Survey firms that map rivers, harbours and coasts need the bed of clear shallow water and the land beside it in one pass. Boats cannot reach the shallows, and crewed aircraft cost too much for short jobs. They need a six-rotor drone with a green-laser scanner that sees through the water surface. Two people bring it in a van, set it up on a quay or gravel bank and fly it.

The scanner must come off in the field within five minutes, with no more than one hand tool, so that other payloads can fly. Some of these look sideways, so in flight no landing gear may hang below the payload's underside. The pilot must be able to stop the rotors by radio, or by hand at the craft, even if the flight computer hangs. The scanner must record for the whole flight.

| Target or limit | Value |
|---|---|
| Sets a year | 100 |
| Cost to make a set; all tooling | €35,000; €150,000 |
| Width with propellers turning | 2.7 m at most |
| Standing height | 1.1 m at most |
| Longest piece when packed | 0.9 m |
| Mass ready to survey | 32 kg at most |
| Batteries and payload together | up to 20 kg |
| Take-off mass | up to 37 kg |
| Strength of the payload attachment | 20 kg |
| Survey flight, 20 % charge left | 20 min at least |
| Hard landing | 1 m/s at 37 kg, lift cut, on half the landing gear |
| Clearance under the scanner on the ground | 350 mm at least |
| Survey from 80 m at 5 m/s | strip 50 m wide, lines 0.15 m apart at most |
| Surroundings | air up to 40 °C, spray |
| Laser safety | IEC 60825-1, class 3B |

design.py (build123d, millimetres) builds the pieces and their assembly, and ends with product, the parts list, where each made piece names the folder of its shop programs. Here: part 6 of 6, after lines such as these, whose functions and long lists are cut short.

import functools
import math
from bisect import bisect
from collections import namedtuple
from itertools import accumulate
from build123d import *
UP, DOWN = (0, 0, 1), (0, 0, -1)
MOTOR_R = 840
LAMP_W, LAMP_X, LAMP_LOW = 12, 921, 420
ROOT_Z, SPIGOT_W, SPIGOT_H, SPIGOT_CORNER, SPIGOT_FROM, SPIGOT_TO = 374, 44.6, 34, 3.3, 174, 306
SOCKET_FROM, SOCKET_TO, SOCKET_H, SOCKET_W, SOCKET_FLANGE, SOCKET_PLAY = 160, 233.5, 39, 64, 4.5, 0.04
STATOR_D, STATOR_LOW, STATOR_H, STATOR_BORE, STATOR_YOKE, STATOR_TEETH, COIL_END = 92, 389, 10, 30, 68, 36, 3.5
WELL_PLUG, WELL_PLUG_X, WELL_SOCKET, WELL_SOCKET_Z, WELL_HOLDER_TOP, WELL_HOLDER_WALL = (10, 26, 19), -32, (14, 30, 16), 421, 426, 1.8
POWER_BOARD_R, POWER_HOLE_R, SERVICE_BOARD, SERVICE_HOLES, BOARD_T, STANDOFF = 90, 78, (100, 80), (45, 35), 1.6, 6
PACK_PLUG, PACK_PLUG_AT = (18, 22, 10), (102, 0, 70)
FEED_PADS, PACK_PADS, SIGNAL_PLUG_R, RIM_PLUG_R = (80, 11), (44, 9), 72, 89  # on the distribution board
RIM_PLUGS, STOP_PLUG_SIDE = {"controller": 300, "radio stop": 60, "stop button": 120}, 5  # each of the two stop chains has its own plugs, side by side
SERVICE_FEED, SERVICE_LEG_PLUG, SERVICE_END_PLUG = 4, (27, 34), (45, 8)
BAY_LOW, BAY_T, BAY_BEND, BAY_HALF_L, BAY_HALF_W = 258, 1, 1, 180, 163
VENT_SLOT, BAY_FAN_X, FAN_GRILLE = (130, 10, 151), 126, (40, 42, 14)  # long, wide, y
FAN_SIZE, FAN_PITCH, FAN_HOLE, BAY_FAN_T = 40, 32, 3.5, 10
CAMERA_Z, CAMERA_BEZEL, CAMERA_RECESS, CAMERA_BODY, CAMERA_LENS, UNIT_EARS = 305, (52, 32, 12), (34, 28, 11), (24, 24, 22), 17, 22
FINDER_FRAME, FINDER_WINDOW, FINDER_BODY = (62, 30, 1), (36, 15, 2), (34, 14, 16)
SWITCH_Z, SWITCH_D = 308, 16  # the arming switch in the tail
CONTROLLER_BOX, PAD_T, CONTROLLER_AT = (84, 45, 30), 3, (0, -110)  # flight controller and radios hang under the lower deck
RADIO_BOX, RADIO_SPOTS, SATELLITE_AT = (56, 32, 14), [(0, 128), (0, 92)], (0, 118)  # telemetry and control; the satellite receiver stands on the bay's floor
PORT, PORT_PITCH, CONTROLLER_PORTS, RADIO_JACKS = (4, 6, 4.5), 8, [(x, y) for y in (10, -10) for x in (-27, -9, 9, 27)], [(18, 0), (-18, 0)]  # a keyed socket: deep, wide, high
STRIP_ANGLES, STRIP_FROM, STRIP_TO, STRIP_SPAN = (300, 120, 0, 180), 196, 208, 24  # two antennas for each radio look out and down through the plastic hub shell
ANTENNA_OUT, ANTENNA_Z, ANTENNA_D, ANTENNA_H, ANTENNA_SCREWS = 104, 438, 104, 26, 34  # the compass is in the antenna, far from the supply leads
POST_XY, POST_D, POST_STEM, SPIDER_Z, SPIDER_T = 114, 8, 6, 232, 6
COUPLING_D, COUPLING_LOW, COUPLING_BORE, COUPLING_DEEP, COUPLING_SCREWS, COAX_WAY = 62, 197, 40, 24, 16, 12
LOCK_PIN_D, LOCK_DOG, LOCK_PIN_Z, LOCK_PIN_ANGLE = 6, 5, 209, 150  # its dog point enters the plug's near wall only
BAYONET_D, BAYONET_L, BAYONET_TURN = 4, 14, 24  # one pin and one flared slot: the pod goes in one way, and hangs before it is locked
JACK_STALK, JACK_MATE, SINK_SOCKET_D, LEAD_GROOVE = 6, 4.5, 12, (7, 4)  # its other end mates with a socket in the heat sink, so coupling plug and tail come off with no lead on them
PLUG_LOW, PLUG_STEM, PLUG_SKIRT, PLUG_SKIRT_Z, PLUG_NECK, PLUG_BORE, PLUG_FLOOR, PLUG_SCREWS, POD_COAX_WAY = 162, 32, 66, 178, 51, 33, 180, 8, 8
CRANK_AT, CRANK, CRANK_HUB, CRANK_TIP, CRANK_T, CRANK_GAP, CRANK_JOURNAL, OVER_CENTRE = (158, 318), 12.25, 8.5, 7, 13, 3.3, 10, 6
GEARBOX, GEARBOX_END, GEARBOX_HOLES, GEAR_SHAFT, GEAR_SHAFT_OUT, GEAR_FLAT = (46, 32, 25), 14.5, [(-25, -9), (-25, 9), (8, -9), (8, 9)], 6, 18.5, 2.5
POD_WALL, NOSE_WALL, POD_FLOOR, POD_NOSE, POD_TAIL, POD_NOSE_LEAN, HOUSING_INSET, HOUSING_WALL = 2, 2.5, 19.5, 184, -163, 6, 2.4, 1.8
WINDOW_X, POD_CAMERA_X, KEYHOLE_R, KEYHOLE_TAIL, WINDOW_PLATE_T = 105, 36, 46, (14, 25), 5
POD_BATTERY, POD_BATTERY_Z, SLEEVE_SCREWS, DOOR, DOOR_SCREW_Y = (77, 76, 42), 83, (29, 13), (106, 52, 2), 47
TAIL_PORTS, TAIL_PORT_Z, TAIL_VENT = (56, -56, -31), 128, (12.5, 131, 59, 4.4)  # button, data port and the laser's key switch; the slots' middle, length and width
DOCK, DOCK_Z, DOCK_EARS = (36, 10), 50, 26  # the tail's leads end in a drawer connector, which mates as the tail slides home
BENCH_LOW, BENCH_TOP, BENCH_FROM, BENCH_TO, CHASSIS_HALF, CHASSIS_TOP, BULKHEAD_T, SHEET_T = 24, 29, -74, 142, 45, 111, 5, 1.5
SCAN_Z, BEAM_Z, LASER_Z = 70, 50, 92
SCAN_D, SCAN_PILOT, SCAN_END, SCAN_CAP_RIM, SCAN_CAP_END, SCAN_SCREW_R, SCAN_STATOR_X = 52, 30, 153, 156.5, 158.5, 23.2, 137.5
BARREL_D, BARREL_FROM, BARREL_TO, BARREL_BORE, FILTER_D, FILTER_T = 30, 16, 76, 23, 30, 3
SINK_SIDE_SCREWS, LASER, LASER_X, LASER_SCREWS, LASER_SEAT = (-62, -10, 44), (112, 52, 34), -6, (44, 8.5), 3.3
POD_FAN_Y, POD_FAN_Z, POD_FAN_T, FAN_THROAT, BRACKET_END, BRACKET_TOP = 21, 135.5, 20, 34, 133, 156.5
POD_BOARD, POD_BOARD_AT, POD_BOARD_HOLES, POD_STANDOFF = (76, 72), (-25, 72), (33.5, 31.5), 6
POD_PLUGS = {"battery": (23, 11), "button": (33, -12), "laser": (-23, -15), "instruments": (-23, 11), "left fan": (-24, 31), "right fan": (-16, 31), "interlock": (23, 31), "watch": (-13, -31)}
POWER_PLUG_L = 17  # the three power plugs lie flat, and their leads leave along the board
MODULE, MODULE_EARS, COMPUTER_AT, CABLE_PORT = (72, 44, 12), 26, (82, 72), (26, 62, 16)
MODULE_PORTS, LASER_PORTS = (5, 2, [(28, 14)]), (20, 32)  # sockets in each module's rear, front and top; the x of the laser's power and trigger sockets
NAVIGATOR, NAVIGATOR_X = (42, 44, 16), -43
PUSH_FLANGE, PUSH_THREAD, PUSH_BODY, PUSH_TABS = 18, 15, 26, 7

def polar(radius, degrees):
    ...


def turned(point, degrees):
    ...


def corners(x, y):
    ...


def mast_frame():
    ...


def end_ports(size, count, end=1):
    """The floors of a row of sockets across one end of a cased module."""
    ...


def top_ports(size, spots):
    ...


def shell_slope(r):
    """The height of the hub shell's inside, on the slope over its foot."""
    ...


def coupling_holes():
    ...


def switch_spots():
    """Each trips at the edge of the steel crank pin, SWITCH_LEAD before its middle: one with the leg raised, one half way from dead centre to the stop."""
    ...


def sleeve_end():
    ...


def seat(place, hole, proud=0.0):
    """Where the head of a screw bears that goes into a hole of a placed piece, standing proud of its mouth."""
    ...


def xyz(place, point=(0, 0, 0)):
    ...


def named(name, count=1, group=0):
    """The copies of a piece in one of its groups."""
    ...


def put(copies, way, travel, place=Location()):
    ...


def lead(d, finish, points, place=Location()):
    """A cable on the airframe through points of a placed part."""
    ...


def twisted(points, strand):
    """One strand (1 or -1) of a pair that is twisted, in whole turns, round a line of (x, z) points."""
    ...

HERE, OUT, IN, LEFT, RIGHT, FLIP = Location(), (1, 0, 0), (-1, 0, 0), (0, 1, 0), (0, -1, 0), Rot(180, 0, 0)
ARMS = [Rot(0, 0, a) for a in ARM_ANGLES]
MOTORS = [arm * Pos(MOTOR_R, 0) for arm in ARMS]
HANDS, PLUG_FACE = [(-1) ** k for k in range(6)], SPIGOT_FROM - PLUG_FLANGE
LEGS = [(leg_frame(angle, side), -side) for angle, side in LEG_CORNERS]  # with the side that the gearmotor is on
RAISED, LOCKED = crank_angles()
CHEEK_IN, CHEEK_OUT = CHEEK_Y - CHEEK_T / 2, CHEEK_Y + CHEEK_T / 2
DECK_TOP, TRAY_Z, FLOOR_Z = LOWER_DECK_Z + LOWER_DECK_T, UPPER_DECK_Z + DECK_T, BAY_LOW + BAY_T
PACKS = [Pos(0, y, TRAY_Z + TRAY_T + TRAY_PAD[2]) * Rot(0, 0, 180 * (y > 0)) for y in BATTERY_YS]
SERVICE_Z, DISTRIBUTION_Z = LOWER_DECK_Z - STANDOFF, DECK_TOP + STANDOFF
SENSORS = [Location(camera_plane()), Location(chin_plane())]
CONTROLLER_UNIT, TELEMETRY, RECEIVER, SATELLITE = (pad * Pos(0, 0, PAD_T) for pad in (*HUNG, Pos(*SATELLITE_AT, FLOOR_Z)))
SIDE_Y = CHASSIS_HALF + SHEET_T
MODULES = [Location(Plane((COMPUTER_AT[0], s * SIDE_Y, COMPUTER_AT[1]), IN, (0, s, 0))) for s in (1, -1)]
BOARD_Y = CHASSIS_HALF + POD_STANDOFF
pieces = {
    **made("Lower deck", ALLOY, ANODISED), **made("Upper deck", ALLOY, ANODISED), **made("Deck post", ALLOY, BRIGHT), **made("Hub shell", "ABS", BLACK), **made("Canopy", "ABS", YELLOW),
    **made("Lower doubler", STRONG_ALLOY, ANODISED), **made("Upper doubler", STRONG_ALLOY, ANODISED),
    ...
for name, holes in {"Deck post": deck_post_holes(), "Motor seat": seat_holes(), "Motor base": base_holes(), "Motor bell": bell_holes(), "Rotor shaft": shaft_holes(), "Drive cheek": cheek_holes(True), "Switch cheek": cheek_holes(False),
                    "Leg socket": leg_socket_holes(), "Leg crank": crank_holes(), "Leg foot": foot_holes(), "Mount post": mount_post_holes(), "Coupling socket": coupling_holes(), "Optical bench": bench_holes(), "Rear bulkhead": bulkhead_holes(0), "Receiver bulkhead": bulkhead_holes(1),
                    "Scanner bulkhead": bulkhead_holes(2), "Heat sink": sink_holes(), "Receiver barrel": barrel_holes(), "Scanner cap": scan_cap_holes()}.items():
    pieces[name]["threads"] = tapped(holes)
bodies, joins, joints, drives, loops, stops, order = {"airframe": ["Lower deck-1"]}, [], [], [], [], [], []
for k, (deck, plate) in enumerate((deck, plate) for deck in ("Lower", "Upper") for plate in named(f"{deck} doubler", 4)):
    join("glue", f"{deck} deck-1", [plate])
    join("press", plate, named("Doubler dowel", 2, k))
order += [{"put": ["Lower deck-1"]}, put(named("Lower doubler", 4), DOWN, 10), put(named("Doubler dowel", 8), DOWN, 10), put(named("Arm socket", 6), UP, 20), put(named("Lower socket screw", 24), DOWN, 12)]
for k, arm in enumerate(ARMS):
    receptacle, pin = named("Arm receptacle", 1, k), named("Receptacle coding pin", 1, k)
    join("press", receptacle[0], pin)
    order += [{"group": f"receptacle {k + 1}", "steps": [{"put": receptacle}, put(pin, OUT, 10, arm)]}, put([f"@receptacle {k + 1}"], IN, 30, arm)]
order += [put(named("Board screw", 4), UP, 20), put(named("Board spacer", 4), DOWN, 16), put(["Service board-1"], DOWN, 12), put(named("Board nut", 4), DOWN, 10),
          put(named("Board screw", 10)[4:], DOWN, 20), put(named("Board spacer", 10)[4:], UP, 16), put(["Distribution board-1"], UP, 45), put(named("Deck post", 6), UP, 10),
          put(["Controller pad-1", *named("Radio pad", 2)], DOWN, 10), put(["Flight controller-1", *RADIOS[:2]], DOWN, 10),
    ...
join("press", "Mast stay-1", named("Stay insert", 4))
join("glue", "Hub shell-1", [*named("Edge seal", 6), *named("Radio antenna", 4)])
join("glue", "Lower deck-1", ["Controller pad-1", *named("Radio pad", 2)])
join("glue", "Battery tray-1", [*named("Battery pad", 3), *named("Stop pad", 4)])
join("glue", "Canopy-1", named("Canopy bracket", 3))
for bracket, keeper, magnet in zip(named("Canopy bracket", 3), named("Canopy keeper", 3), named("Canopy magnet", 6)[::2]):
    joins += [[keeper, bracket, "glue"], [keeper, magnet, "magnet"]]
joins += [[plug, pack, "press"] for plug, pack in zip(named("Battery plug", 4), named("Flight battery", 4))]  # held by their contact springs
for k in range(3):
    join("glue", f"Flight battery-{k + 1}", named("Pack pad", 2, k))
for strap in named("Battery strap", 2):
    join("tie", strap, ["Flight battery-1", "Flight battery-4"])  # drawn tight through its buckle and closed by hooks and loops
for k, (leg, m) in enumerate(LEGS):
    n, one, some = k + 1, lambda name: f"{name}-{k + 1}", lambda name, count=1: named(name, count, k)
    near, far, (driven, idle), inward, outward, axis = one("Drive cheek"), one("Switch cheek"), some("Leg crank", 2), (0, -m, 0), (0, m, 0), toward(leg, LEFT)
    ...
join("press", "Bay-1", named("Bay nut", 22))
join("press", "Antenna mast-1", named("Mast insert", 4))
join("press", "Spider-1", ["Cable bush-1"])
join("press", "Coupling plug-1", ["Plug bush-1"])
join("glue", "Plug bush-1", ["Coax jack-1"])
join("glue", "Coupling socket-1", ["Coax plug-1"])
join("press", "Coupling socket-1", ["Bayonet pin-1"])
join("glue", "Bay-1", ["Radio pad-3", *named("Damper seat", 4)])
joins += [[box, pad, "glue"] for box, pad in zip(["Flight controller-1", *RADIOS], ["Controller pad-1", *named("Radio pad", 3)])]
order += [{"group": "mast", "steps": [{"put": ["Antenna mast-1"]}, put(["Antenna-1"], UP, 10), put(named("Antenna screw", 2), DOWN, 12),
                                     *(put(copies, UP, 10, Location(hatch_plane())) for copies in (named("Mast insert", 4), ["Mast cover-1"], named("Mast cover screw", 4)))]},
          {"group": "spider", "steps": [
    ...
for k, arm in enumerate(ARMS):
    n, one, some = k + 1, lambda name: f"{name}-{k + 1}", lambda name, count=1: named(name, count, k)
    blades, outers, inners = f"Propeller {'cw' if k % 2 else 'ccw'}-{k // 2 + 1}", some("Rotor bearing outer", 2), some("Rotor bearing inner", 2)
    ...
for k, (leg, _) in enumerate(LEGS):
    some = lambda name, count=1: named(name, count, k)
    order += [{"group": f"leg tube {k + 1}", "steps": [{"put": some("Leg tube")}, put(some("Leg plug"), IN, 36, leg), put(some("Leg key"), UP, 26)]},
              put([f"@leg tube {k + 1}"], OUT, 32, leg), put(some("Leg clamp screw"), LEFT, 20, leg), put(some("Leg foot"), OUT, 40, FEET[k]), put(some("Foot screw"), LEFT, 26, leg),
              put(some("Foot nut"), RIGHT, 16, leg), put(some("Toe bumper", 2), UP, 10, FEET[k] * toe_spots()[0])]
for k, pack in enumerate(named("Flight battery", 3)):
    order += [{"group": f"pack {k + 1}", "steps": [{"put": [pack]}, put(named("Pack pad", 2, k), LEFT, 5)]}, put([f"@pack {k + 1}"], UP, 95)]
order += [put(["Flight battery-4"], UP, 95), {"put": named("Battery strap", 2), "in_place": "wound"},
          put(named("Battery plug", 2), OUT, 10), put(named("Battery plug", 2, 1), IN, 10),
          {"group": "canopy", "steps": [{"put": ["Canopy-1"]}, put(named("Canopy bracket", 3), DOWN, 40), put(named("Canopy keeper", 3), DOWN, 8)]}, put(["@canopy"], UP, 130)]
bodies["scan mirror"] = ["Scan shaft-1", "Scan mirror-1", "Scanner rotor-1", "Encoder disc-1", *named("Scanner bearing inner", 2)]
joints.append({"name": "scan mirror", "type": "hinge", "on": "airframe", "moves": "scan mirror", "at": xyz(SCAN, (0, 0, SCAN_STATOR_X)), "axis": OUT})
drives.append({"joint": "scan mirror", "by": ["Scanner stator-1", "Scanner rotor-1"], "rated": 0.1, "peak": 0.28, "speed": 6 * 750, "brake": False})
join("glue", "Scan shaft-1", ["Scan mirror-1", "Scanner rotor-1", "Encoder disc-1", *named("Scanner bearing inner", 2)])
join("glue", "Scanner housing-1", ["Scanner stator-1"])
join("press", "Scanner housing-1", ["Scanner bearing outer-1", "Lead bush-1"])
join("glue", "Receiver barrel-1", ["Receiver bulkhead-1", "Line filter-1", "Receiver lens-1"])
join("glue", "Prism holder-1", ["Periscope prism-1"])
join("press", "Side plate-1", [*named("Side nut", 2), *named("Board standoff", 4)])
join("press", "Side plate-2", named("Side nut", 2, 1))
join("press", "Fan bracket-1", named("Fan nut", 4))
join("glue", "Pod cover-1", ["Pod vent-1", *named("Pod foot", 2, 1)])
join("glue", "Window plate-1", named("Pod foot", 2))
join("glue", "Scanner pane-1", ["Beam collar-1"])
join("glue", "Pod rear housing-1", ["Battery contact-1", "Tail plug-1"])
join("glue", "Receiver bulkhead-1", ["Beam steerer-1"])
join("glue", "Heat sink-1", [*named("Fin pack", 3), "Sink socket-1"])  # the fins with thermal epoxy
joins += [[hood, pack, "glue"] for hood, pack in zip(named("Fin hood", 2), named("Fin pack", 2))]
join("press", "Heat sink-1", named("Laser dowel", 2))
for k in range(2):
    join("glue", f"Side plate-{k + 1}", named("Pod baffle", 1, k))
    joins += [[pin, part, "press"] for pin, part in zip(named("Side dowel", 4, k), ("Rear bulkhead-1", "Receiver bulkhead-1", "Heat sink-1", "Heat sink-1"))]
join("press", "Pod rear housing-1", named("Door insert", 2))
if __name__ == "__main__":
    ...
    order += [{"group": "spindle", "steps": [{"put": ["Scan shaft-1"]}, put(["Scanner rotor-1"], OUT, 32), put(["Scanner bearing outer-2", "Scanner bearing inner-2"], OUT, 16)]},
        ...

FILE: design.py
              {"group": "coupling plug", "steps": [{"put": ["Coupling plug-1"]}, put(["Plug bush-1"], UP, 60), put(["Coax jack-1"], UP, 65)]},
              {"group": "window", "steps": [{"put": ["Window plate-1"]}, put(["Scanner pane-1", "Camera pane-1"], UP, 6), put(["Scanner pane seal-1", "Camera pane seal-1", "Beam collar-1"], UP, 5), put(named("Pod foot", 2), DOWN, 5)]},
              {"group": "pod", "steps": [
                  {"put": ["Optical bench-1"]}, put(["Navigation unit-1", "Pod camera-1"], UP, 20), put(named("Unit screw", 4), UP, 10), put(["Rear bulkhead-1"], UP, 10), put(["@scanner"], UP, 90), put(["@receiver"], UP, 90),
                  put(named("Bench screw", 6), DOWN, 12), put(["@laser"], UP, 40), put(["@left side"], LEFT, 10), put([*named("Side screw", 9), *named("Side dowel", 4)], LEFT, 10),
                  put(["@right side"], RIGHT, 10), put([*named("Side screw", 9, 1), *named("Side dowel", 4, 1)], RIGHT, 10),
                  put(named("Fin hood", 2), UP, 60), {"put": ["@fan bracket"], "path": [[4, 0, 0], [0, 0, 55]]}, put(named("Bracket screw", 4), UP, 10), put(named("Pod fan", 2), OUT, 10), put(named("Pod fan screw", 4), OUT, 28),
                  put(["Pod power board-1", "Digitiser-1"], LEFT, 10), put([*named("Pod board screw", 4), *named("Module screw", 2)], LEFT, 10), put(["Computer-1"], RIGHT, 10), put(named("Module screw", 2, 1), RIGHT, 10),
                  put(["Pod baffle-1"], LEFT, 65), put(["Pod baffle-2"], RIGHT, 65), put(["Tail socket-1"], IN, 10), put(named("Tail socket screw", 2), IN, 10),
                  {"put": ["@cover"], "path": [[0, 0, -1.5], [60, 0, -8], [260, 0, -60]]}, put(["@window"], DOWN, 24), put(named("Window screw", 6), DOWN, 28), put(named("Pod foot", 2, 1), DOWN, 5),
                  {"put": ["@tail"], "path": [[-5, 0, 0], [-215, 0, 32]]}, put(named("Housing screw", 4), IN, 100), put(["@coupling plug"], UP, 35), put(named("Plug screw", 4), UP, 70),
                  put(["Pod battery-1"], IN, 85), put(["Battery door-1"], IN, 5), put(named("Door screw", 2), IN, 8)]},
              {**put(["@pod"], DOWN, 30), "turn": {"at": [0, 0, LOCK_PIN_Z], "axis": UP, "angle": -BAYONET_TURN}}, put(["Lock pin-1"], UP, 20, seat(HERE, coupling_holes()[0])),
              put(["Snug screw-1"], UP, 14, seat(HERE, coupling_holes()[6]))]

    # Supply rails and drivers
    # 44.4 V: 63 A in hover, 133 A with the rated payload and 270 A peak. Two strings of two packs, each behind the packs' own 200 A protection, on 10 mm2 leads and
    #   through a bank of shunts on the distribution board, then through a 60 A fuse each to six 80 A speed controllers on 4 mm2 leads. The service board's feed has a 10 A fuse there.
    #   Each controller drives its rotor's three phases and its tip lamp, and takes command and enable from the signal lead in its arm, all by the socket over its well. At 4800 rpm a rotor takes 3.5 N m and 44 A and lifts 108 N.
    # Stop circuit, 44.4 V 15 mA: two chains side by side, each through its own resistor, pole of the latching arming button, latching relay of the control receiver, leads and plugs.
    #   Each controller's safe torque off input hangs on both by its own diodes, resistor and capacitor: it has 20 V, and 13 V with one chain open and another arm shorted; a break of 50 ms is bridged.
    #   Button or receiver opens both chains, and so cuts the rotor drives without the flight controller.
    # 12 V 3 A, on its own fuse and converter on the service board: four leg gearmotors on bridges limited to 0.7 A, eight end switches that only pull its processor's inputs to earth, and the bay fan.
    #   A leg that goes down runs on past its switch until the crank lies on the stop pin and the current reaches that limit.
    # 5 V 3 A twice, each with its own fuse, converter, plug and lead: flight controller, and through it the radios, satellite receiver, the compass on the mast, pilot camera and range finder.
    #   Each radio has two antennas in the hub shell. The six leads from hub to bay lie in loops, so that the bay hangs 150 lower while they are plugged. All three boards are varnished.
    # 14.4 V 9 A, fused, from the pod battery through the tail's drawer connector: the pod button switches it on the pod power board, for digitiser, computer, navigation unit, detector and two fans.
    #   The digitiser's servo drive turns the scanner and reads its encoder. It triggers the laser over 44 degrees of each facet, stamps each echo by the navigation unit's time pulse,
    #   and sends waveforms and angles to the computer, which adds position and pictures and writes to the data port.
    # Laser interlock, in two channels that each close one of two switches in series with the laser, and that need 10 V and 30 mA, so that a leak does not pass for a contact.
    #   First: a fuse, one pole of the key, and the control receiver's changeover relay through the coupling's ring contacts, which earths the return when off. This loop itself feeds the shutter.
    #   Second: the digitiser's report that the mirror turns and the pod is 25 m up, through the key's other pole.
    #   The digitiser watches the output of each switch, tries both at every start, and gives no report or trigger if one has failed short. The laser's supply lights the button's ring.
    RED, DARK, GREY, BOARD_TOP = "red rubber", "black rubber", "grey rubber", DISTRIBUTION_Z + BOARD_T
    cables = []
    for string in (HERE, Rot(0, 0, 180)):
        cap, high, (x, y) = PACK_PLUG_AT[0] + PACK_PLUG[0], PACKS[0].position.Z + PACK_PLUG_AT[2], PACK_PADS
        cables += [lead(7, RED, [(cap, -96, high), (143, -90, high - 10), (147, -52, 430), (132, -18, 397), (110, -12, 381), (66, -y - 1, 384), (x + 6, -y, 378), (x, -y, BOARD_TOP)], string),
                   lead(7, DARK, [(cap, -24, high), (142, -19, high - 10), (147, 0, 428), (132, 13, 398), (110, 12, 381), (66, y + 1, 384), (x + 6, y, 378), (x, y, BOARD_TOP)], string),
                   lead(7, DARK, [(cap, -84, high), (141, -78, high + 4), (149, -60, high + 5), (141, -42, high + 4), (cap, -36, high)], string)]
    for arm, motor in zip(ARMS, MOTORS):
        loom = [(SPIGOT_FROM + 50, 375), (326, 375), (366, 403), (396, 435), (421, 446), (470, 440), (580, 434), (685, 431), (750, 433)]
        tails, socket_top = MOTOR_R + WELL_PLUG_X - WELL_SOCKET[0] / 2, WELL_SOCKET_Z + WELL_SOCKET[2]
        for s, colour in ((-1, RED), (1, DARK)):
            x, y = FEED_PADS[0], s * FEED_PADS[1]
            cables += [lead(5, colour, [(x, y, BOARD_TOP), (x + 4, y, 372), (x + 18, y, 377), (SOCKET_FROM - 30, y, 375), (SOCKET_FROM - 4, y, 375)], arm),
                       lead(5, colour, [(SPIGOT_FROM + 14, y, 375), *twisted(loom, s), (tails - 20, s * 8, socket_top - 4), (tails, s * 8, socket_top - 4)], arm)]
        cables += [lead(3, GREY, [(SIGNAL_PLUG_R, 0, BOARD_TOP + 7), (SIGNAL_PLUG_R + 4, 0, 377), (SIGNAL_PLUG_R + 16, 0, 381), (SOCKET_FROM - 30, 0, 378), (SOCKET_FROM - 4, 0, 378)], arm),
                   lead(3, GREY, [(SPIGOT_FROM + 10, 0, 378), (SPIGOT_FROM + 28, 0, 382), *((x, 11, z) for x, z in [(SPIGOT_FROM + 65, 378), *loom[1:-1]]), (755, 10, 440), (780, 0, 438), (tails, 0, socket_top - 3)], arm),
                   lead(2, GREY, [(WELL_PLUG_X + WELL_SOCKET[0] / 2, 0, socket_top - 3), (-10, 0, 435), (40, 0, 434), (LAMP_X - MOTOR_R - 5, 0, LAMP_LOW + 12)], motor)]
        cables += [lead(5, colour, [(-12, 11 + 5.5 * j, 417), (2, 16 + 5.5 * j, 423), (22 - 5 * j, 21 + 5.5 * j, 419), (*polar(39.6, 47 + 11 * j), STATOR_LOW + STATOR_H + COIL_END)], motor) for j, colour in enumerate((RED, GREY, DARK))]
    cables += [lead(2.5, colour, [(0, y, DISTRIBUTION_Z), (0, y, SERVICE_Z)]) for y, colour in ((-SERVICE_FEED, RED), (SERVICE_FEED, DARK))]
    plug_z = SERVICE_Z - BOARD_T - 7
    for (leg, m), spot in zip(LEGS, corners(*SERVICE_LEG_PLUG)):
        start = lambda j: [(spot[0] + 2.5 * j, spot[1], plug_z), (spot[0] * 1.15 + 2.5 * j, spot[1] * 1.05, plug_z - 12)]
        tail, y = CRANK_AT[0] + GEARBOX_END - GEARBOX[0] - 39, m * (CHEEK_OUT + GEARBOX[2] / 2)
        cables += [lead(1.6, colour, [*start(j), xyz(leg, (tail - 14, y, CRANK_AT[1] + dz)), xyz(leg, (tail, y, CRANK_AT[1] + dz))]) for j, dz, colour in ((0, 8, RED), (1, -8, DARK))]
        cables += [lead(2.5, GREY, [*start(j), *(xyz(leg, p) for p in ((84, -m * 14, z - 3), (x - 30, -m * 40, z), (x - 7, -m * 41, z), (x, -m * (CHEEK_OUT + 6), z)))]) for j, (x, z) in zip((-1, -2), switch_spots())]
    leaving = lambda place, point, way, run=12: [xyz(place, point), xyz(place, Vector(point) + Vector(way) * run)]
    controller = [leaving(CONTROLLER_UNIT, p, UP) for p in top_ports(CONTROLLER_BOX, CONTROLLER_PORTS)]
    telemetry, receiver, satellite = ([*(leaving(place, p, OUT) for p in end_ports(RADIO_BOX, 3)), *(leaving(place, p, UP, 9) for p in top_ports(RADIO_BOX, RADIO_JACKS))] for place in (TELEMETRY, RECEIVER, SATELLITE))
    rim_plug = lambda name, side=0: [(*turned((r, side), RIM_PLUGS[name]), z) for r, z in ((115, 345), (117, 362), (110, 378), (RIM_PLUG_R + 7, 381), (RIM_PLUG_R, BOARD_TOP + 7))]
    strip = lambda k: [(*polar(r, STRIP_ANGLES[k]), z) for r, z in ((176, 346), (188, 352), (STRIP_FROM + 1, shell_slope(STRIP_FROM + 1) + 1.7))]
    x, y = SERVICE_END_PLUG
    cables += [lead(3, GREY, [*controller[7], (34, -84, 299), (48, -40, 304), (x + 1, -y - 4, plug_z - 16), (x, -y, plug_z)]),
               lead(3, GREY, [*controller[6], (16, -84, 296), (40, -22, 296), (x - 1, y - 3, plug_z - 18), (x, y, plug_z)]),
               lead(3.5, GREY, [*controller[3], (40, -118, 298), (54, -108, 308), *rim_plug("controller")]),
               lead(3, GREY, [*controller[5], (-6, -82, 297), (10, 20, 302), (38, 92, 318), (50, 118, 335), (46, 127, 342), *telemetry[1][::-1]]),
               lead(3, GREY, [*controller[4], (-22, -82, 298), (4, 10, 308), (44, 56, 326), (52, 74, 339), (46, 83, 342), *receiver[2][::-1]]),
               *(lead(2, RED, [*((x, y + 1.2 * s, z) for x, y, z in receiver[1]), (47, 94 + 2 * s, 342), *rim_plug("radio stop", s * STOP_PLUG_SIDE)]) for s in (1, -1)),
               lead(1.4, DARK, [*telemetry[3], (30, 118, 326), (56, 72, 344), (64, 40, 346), (64, -40, 346), (52, -90, 345), (62, -138, 345), *strip(0)]),
               lead(1.4, DARK, [*telemetry[4], (-28, 133, 325), (-48, 145, 338), (-70, 150, 344), *strip(1)]),
               lead(1.4, DARK, [*receiver[3], (30, 84, 326), (66, 56, 344), (110, 15, 345), *strip(2)]),
               lead(1.4, DARK, [*receiver[4], (-30, 84, 326), (-66, 56, 344), (-110, 15, 345), *strip(3)])]
    way_down = lambda x: [(x + 12, 0, 274), (x, 0, 262), (x, 0, SPIDER_Z)]
    button_loop = [(PUSH_BODY + PUSH_TABS - BAY_HALF_L, 0, SWITCH_Z), (-130, 0, SWITCH_Z - 2), (-100, -12, 280), (-56, -14, 269), (-30, 14, 269), (-40, 52, 275)]
    down_mast = lambda y: [xyz(mast_frame(), (u, y, w)) for u, w in ((ANTENNA_OUT, ANTENNA_Z), (101, 428), (90, 421), (78, 408), (74, 380), (73, 325), (60, 303), (24, 300), (0, 300))]
    cables += [lead(3, GREY, [*controller[2], (4, -112, 288), (-34, -88, 270), (-56, -62, 268), (-34, -40, 268), (40, -36, 270), (100, -18, 292), (138, -3, 304), (BAY_HALF_L - CAMERA_BODY[2], 0, CAMERA_Z)]),
               lead(3, GREY, [*controller[1], (-14, -114, 286), (-44, -94, 265), (-66, -62, 263), (-38, -32, 263), (40, -29, 265), (96, -12, 284), (134, 5, 294), xyz(SENSORS[1], (8, 0, -FINDER_BODY[2]))]),
               lead(3, GREY, [*controller[0], (-34, -114, 288), (-62, -92, 270), (-84, -50, 264), (-64, 10, 264), (-10, 48, 264), (44, 74, 265), (58, 98, 268), (50, 109, 269), *satellite[0][::-1]]),
               *(lead(2, RED, [*((x, y, z + 1.2 * s) for x, y, z in button_loop), (-52 - 3 * s, 88, 306), *rim_plug("stop button", s * STOP_PLUG_SIDE)]) for s in (1, -1)),
               lead(2, DARK, [(-x, 0, plug_z), (-x - 2, 0, 320), (-62, 8, 290), (-70, 34, 272), (-40, 56, 269), (20, 30, 263), (84, -6, 263), (BAY_FAN_X - FAN_SIZE / 2, -9, FLOOR_Z + 5)]),
               lead(2, RED, [*receiver[0], (45, 103, 334), (44, 96, 300), (16, 80, 272), (-20, 70, 273), (-22, 40, 273), (22, 36, 273), (34, 14, 274), *way_down(2)]),
               lead(3, DARK, [*down_mast(1.7), (65, 147, 300), (40, 126, 297), (22, 119, 291), *satellite[3][::-1]]),
               lead(3, GREY, [*down_mast(-1.7), (69, 146, 297), (61, 134, 282), (50, 127, 271), *satellite[2][::-1]]),
               lead(3, DARK, [*satellite[4], (-17, 108, 291), (10, 80, 284), (48, 44, 278), (42, 6, 278), *way_down(-1.5)])]

    def pod_plug(name, dz=0):
        """Where a lead leaves the pod power board: along it from a power plug, square to it from the others."""
        (u, v), flat = POD_PLUGS[name], name in ("battery", "laser", "instruments")
        return POD_BOARD_AT[0] - u - flat * math.copysign(POWER_PLUG_L, u), BOARD_Y + BOARD_T + (4.5 if flat else 8), POD_BOARD_AT[1] + v + dz

    digitiser, computer = ([leaving(place, p, way, 8) for way, count in zip((OUT, IN), MODULE_PORTS[:2]) for p in end_ports(MODULE, count, way[0])[::s]] for place, s in zip(MODULES, (1, -1)))
    navigator = [leaving(Pos(NAVIGATOR_X, 0, BENCH_TOP), p, OUT, 6) for p in end_ports(NAVIGATOR, 3)]
    laser = [leaving(HERE, (x, LASER[1] / 2 - PORT[0], LASER_Z), LEFT, 9) for x in LASER_PORTS]
    port = lambda side, dx, dz: [(CABLE_PORT[0] + dx, side * y, CABLE_PORT[1] + dz) for y in (SIDE_Y + 3, CHASSIS_HALF - 3)]
    dock = lambda y: [(sleeve_end() - 16, y, DOCK_Z), (sleeve_end() - 6, y, DOCK_Z)]
    back = lambda k, long: [(POD_TAIL + long, TAIL_PORTS[k], TAIL_PORT_Z), (POD_TAIL + long + 10, TAIL_PORTS[k], TAIL_PORT_Z - 2)]
    socket = lambda side, dz: (BENCH_FROM - 6, side * DOCK[0] / 2, DOCK_Z + dz)
    groove = lambda y: [(x, y, PLUG_LOW - LEAD_GROOVE[1] / 2) for x in (-PLUG_STEM / 2, BENCH_FROM + 10, BENCH_FROM - 2)]

    cables += [*(lead(2.5, colour, [(sleeve_end() + 5, s * 10, POD_BATTERY_Z), (-77.5, s * 12, 75), (-78, s * 17, 63), (-84, s * 27, 57), (-98, s * 24, 53), (-107, s * 12, 51), *dock(s * 4)]) for s, colour in ((1, RED), (-1, DARK))),
               lead(2.5, GREY, [*back(0, PUSH_BODY + PUSH_TABS), (-110, 54, 108), (-110, 48, 62), (-113, 24, 48), *dock(12)]),
               lead(3, GREY, [*back(1, PUSH_BODY), (-114, -55, 108), (-113, -48, 62), (-115, -26, 47), *dock(-13)]),
               lead(2.5, RED, [*back(2, PUSH_BODY + PUSH_TABS), (-108, -44, 114), (-104, -45, 62), (-110, -20, 44), *dock(-8.5)]),
               *(lead(2.5, colour, [socket(1, dz), (-81, 38, 54 + dz), (-81, 53, 68 + dz), (-76, 57, 81 + dz), pod_plug("battery", dz)]) for dz, colour in ((2, RED), (-1, DARK))),
               lead(2.5, GREY, [socket(1, -3.5), (-80, 42, 47), (-73, 59, 52), (-62, 67, 61), pod_plug("button")]),
               lead(3, GREY, [socket(-1, 0), (-80, -42, 51), (-66, -55, 58), (8, -55, 82), *computer[3][::-1]]),
               lead(2, GREY, [pod_plug("watch"), (-4, 66, 44), (24, 66, 50), (46, 67, 56), *leaving(MODULES[0], top_ports(MODULE, MODULE_PORTS[2])[0], UP, 7)[::-1]]),
               lead(3, RED, [pod_plug("laser"), (21, 55, 62), *port(1, -2, 3), (22, 39, 78), (20, 37, 89), *laser[0][::-1]]),
               lead(2.5, RED, [pod_plug("instruments", 2), (28, 55, 87), *digitiser[4][::-1]]),
               lead(2.5, RED, [pod_plug("instruments", -2), (22, 60, 77), (21, 59, 66), *port(1, -4.5, -0.5), (22, 22, 70), (22, -22, 70), *port(-1, -3, 3)[::-1], (26, -58, 74), (32, -55, 87), *computer[4][::-1]]),
               lead(2, DARK, [*digitiser[0], (33, 54, 56), *port(1, 2, -4), (20, 30, 53), (10, 22, BEAM_Z), (6, BARREL_D / 2, BEAM_Z)]),
               lead(3, GREY, [*digitiser[1], (35, 54, 63), *port(1, 4, -0.5), (30, 22, 70), (30, -22, 70), *port(-1, 4, -0.5)[::-1], (35, -54, 63), *computer[1][::-1]]),
               lead(2, GREY, [*digitiser[2], (32, 58, 68), (26, 56, 60), *port(1, -2, -4), (16, 34, 50), (-2, 27, 42), (-14, 19, 37), *navigator[2][::-1]]),
               lead(2, DARK, [*digitiser[3], (32, 54, 74), *port(1, 2.5, 3.5), (31, 38, 78), (32, 36, 89), *laser[1][::-1]]),
               lead(2.5, GREY, [*digitiser[5], (134, 51, 68), (145, 41, 69), (SCAN_END - 5, 28, SCAN_Z), (SCAN_END - 5, 18, SCAN_Z)]),
               lead(2, GREY, [*digitiser[6], (138, 49, 84), (154, 28, 90), (161, 13, 87), (162, 7, SCAN_Z + 11)]),
               lead(2, GREY, [*computer[0], (33, -54, 56), *port(-1, 2, -4), (29, -32, 48), (30, -22, 38), (POD_CAMERA_X - 6, -14, BENCH_TOP + 2)]),
               lead(2, GREY, [*computer[2], (32, -56, 71), *port(-1, 1, 3), (20, -34, 60), (-2, -27, 45), (-15, -19, 42), (-17, -5, 40), *navigator[1][::-1]]),
               lead(3, DARK, [*groove(-1.5), (-90, -8, 155), (-93, -30, 140), (-82, -54, 112), (-40, -58, 84), (8, -60, 62), (20, -56, 59), *port(-1, -3, -3), (17, -28, 48), (0, -23, 38), (-14, -17, 34), *navigator[0][::-1]]),
               lead(2, GREY, [*groove(1.7), (-88, 8, 155), (-90, 30, 142), (-78, 54, 122), (-56, 67, 110), pod_plug("interlock")]),
               lead(2, DARK, [pod_plug("left fan"), (5, 67, 108), (46, 53, 122), (62, 48, 126), (62, POD_FAN_Y + FAN_SIZE / 2, 126)]),
               lead(2, DARK, [pod_plug("right fan"), (-3, 68, 112), (44, 56, 140), (61, 44, 157), (62, 20, 159), (62, -8, 159), (62, -16, POD_FAN_Z + FAN_SIZE / 2)])]

    turning = lambda turns: {f"rotor {k + 1}": 360 * turns * hand for k, hand in enumerate(HANDS)}
    cranks = lambda angle: {f"crank {k + 1}": angle for k in range(4)}
    product = {
        "name": "Hexacopter with bathymetric lidar pod", "yearly": 100, "balances": True,
        "pieces": pieces, "bodies": bodies, "joins": joins, "joints": joints, "loops": loops, "stops": stops, "drives": drives, "cables": cables, "order": order,
        "tolerances": {"together": [*(["Side plate", part] for part in ("Heat sink", "Rear bulkhead", "Receiver bulkhead")), *([f"{deck} deck", f"{deck} doubler"] for deck in ("Lower", "Upper"))]},
        "tools": [{"on": "Coupling socket-1", "at": [0, 0, COUPLING_LOW], "payload_kg": 20}],
        "show": [{"move": {**turning(4), "scan mirror": 720}, "seconds": 1.5, "steady": True},
                 {"move": {**turning(10), "scan mirror": 1800, **cranks(round(RAISED - LOCKED, 1))}, "seconds": 2.25, "steady": True},
                 {"move": {**turning(16), "scan mirror": 2880, **cranks(0)}, "seconds": 2.25, "steady": True}],
        "spec": {"grams": 24500, "volts": 44.4}}  # ready to fly: 11.5 kg carrier, 8.8 kg batteries, 4.2 kg pod
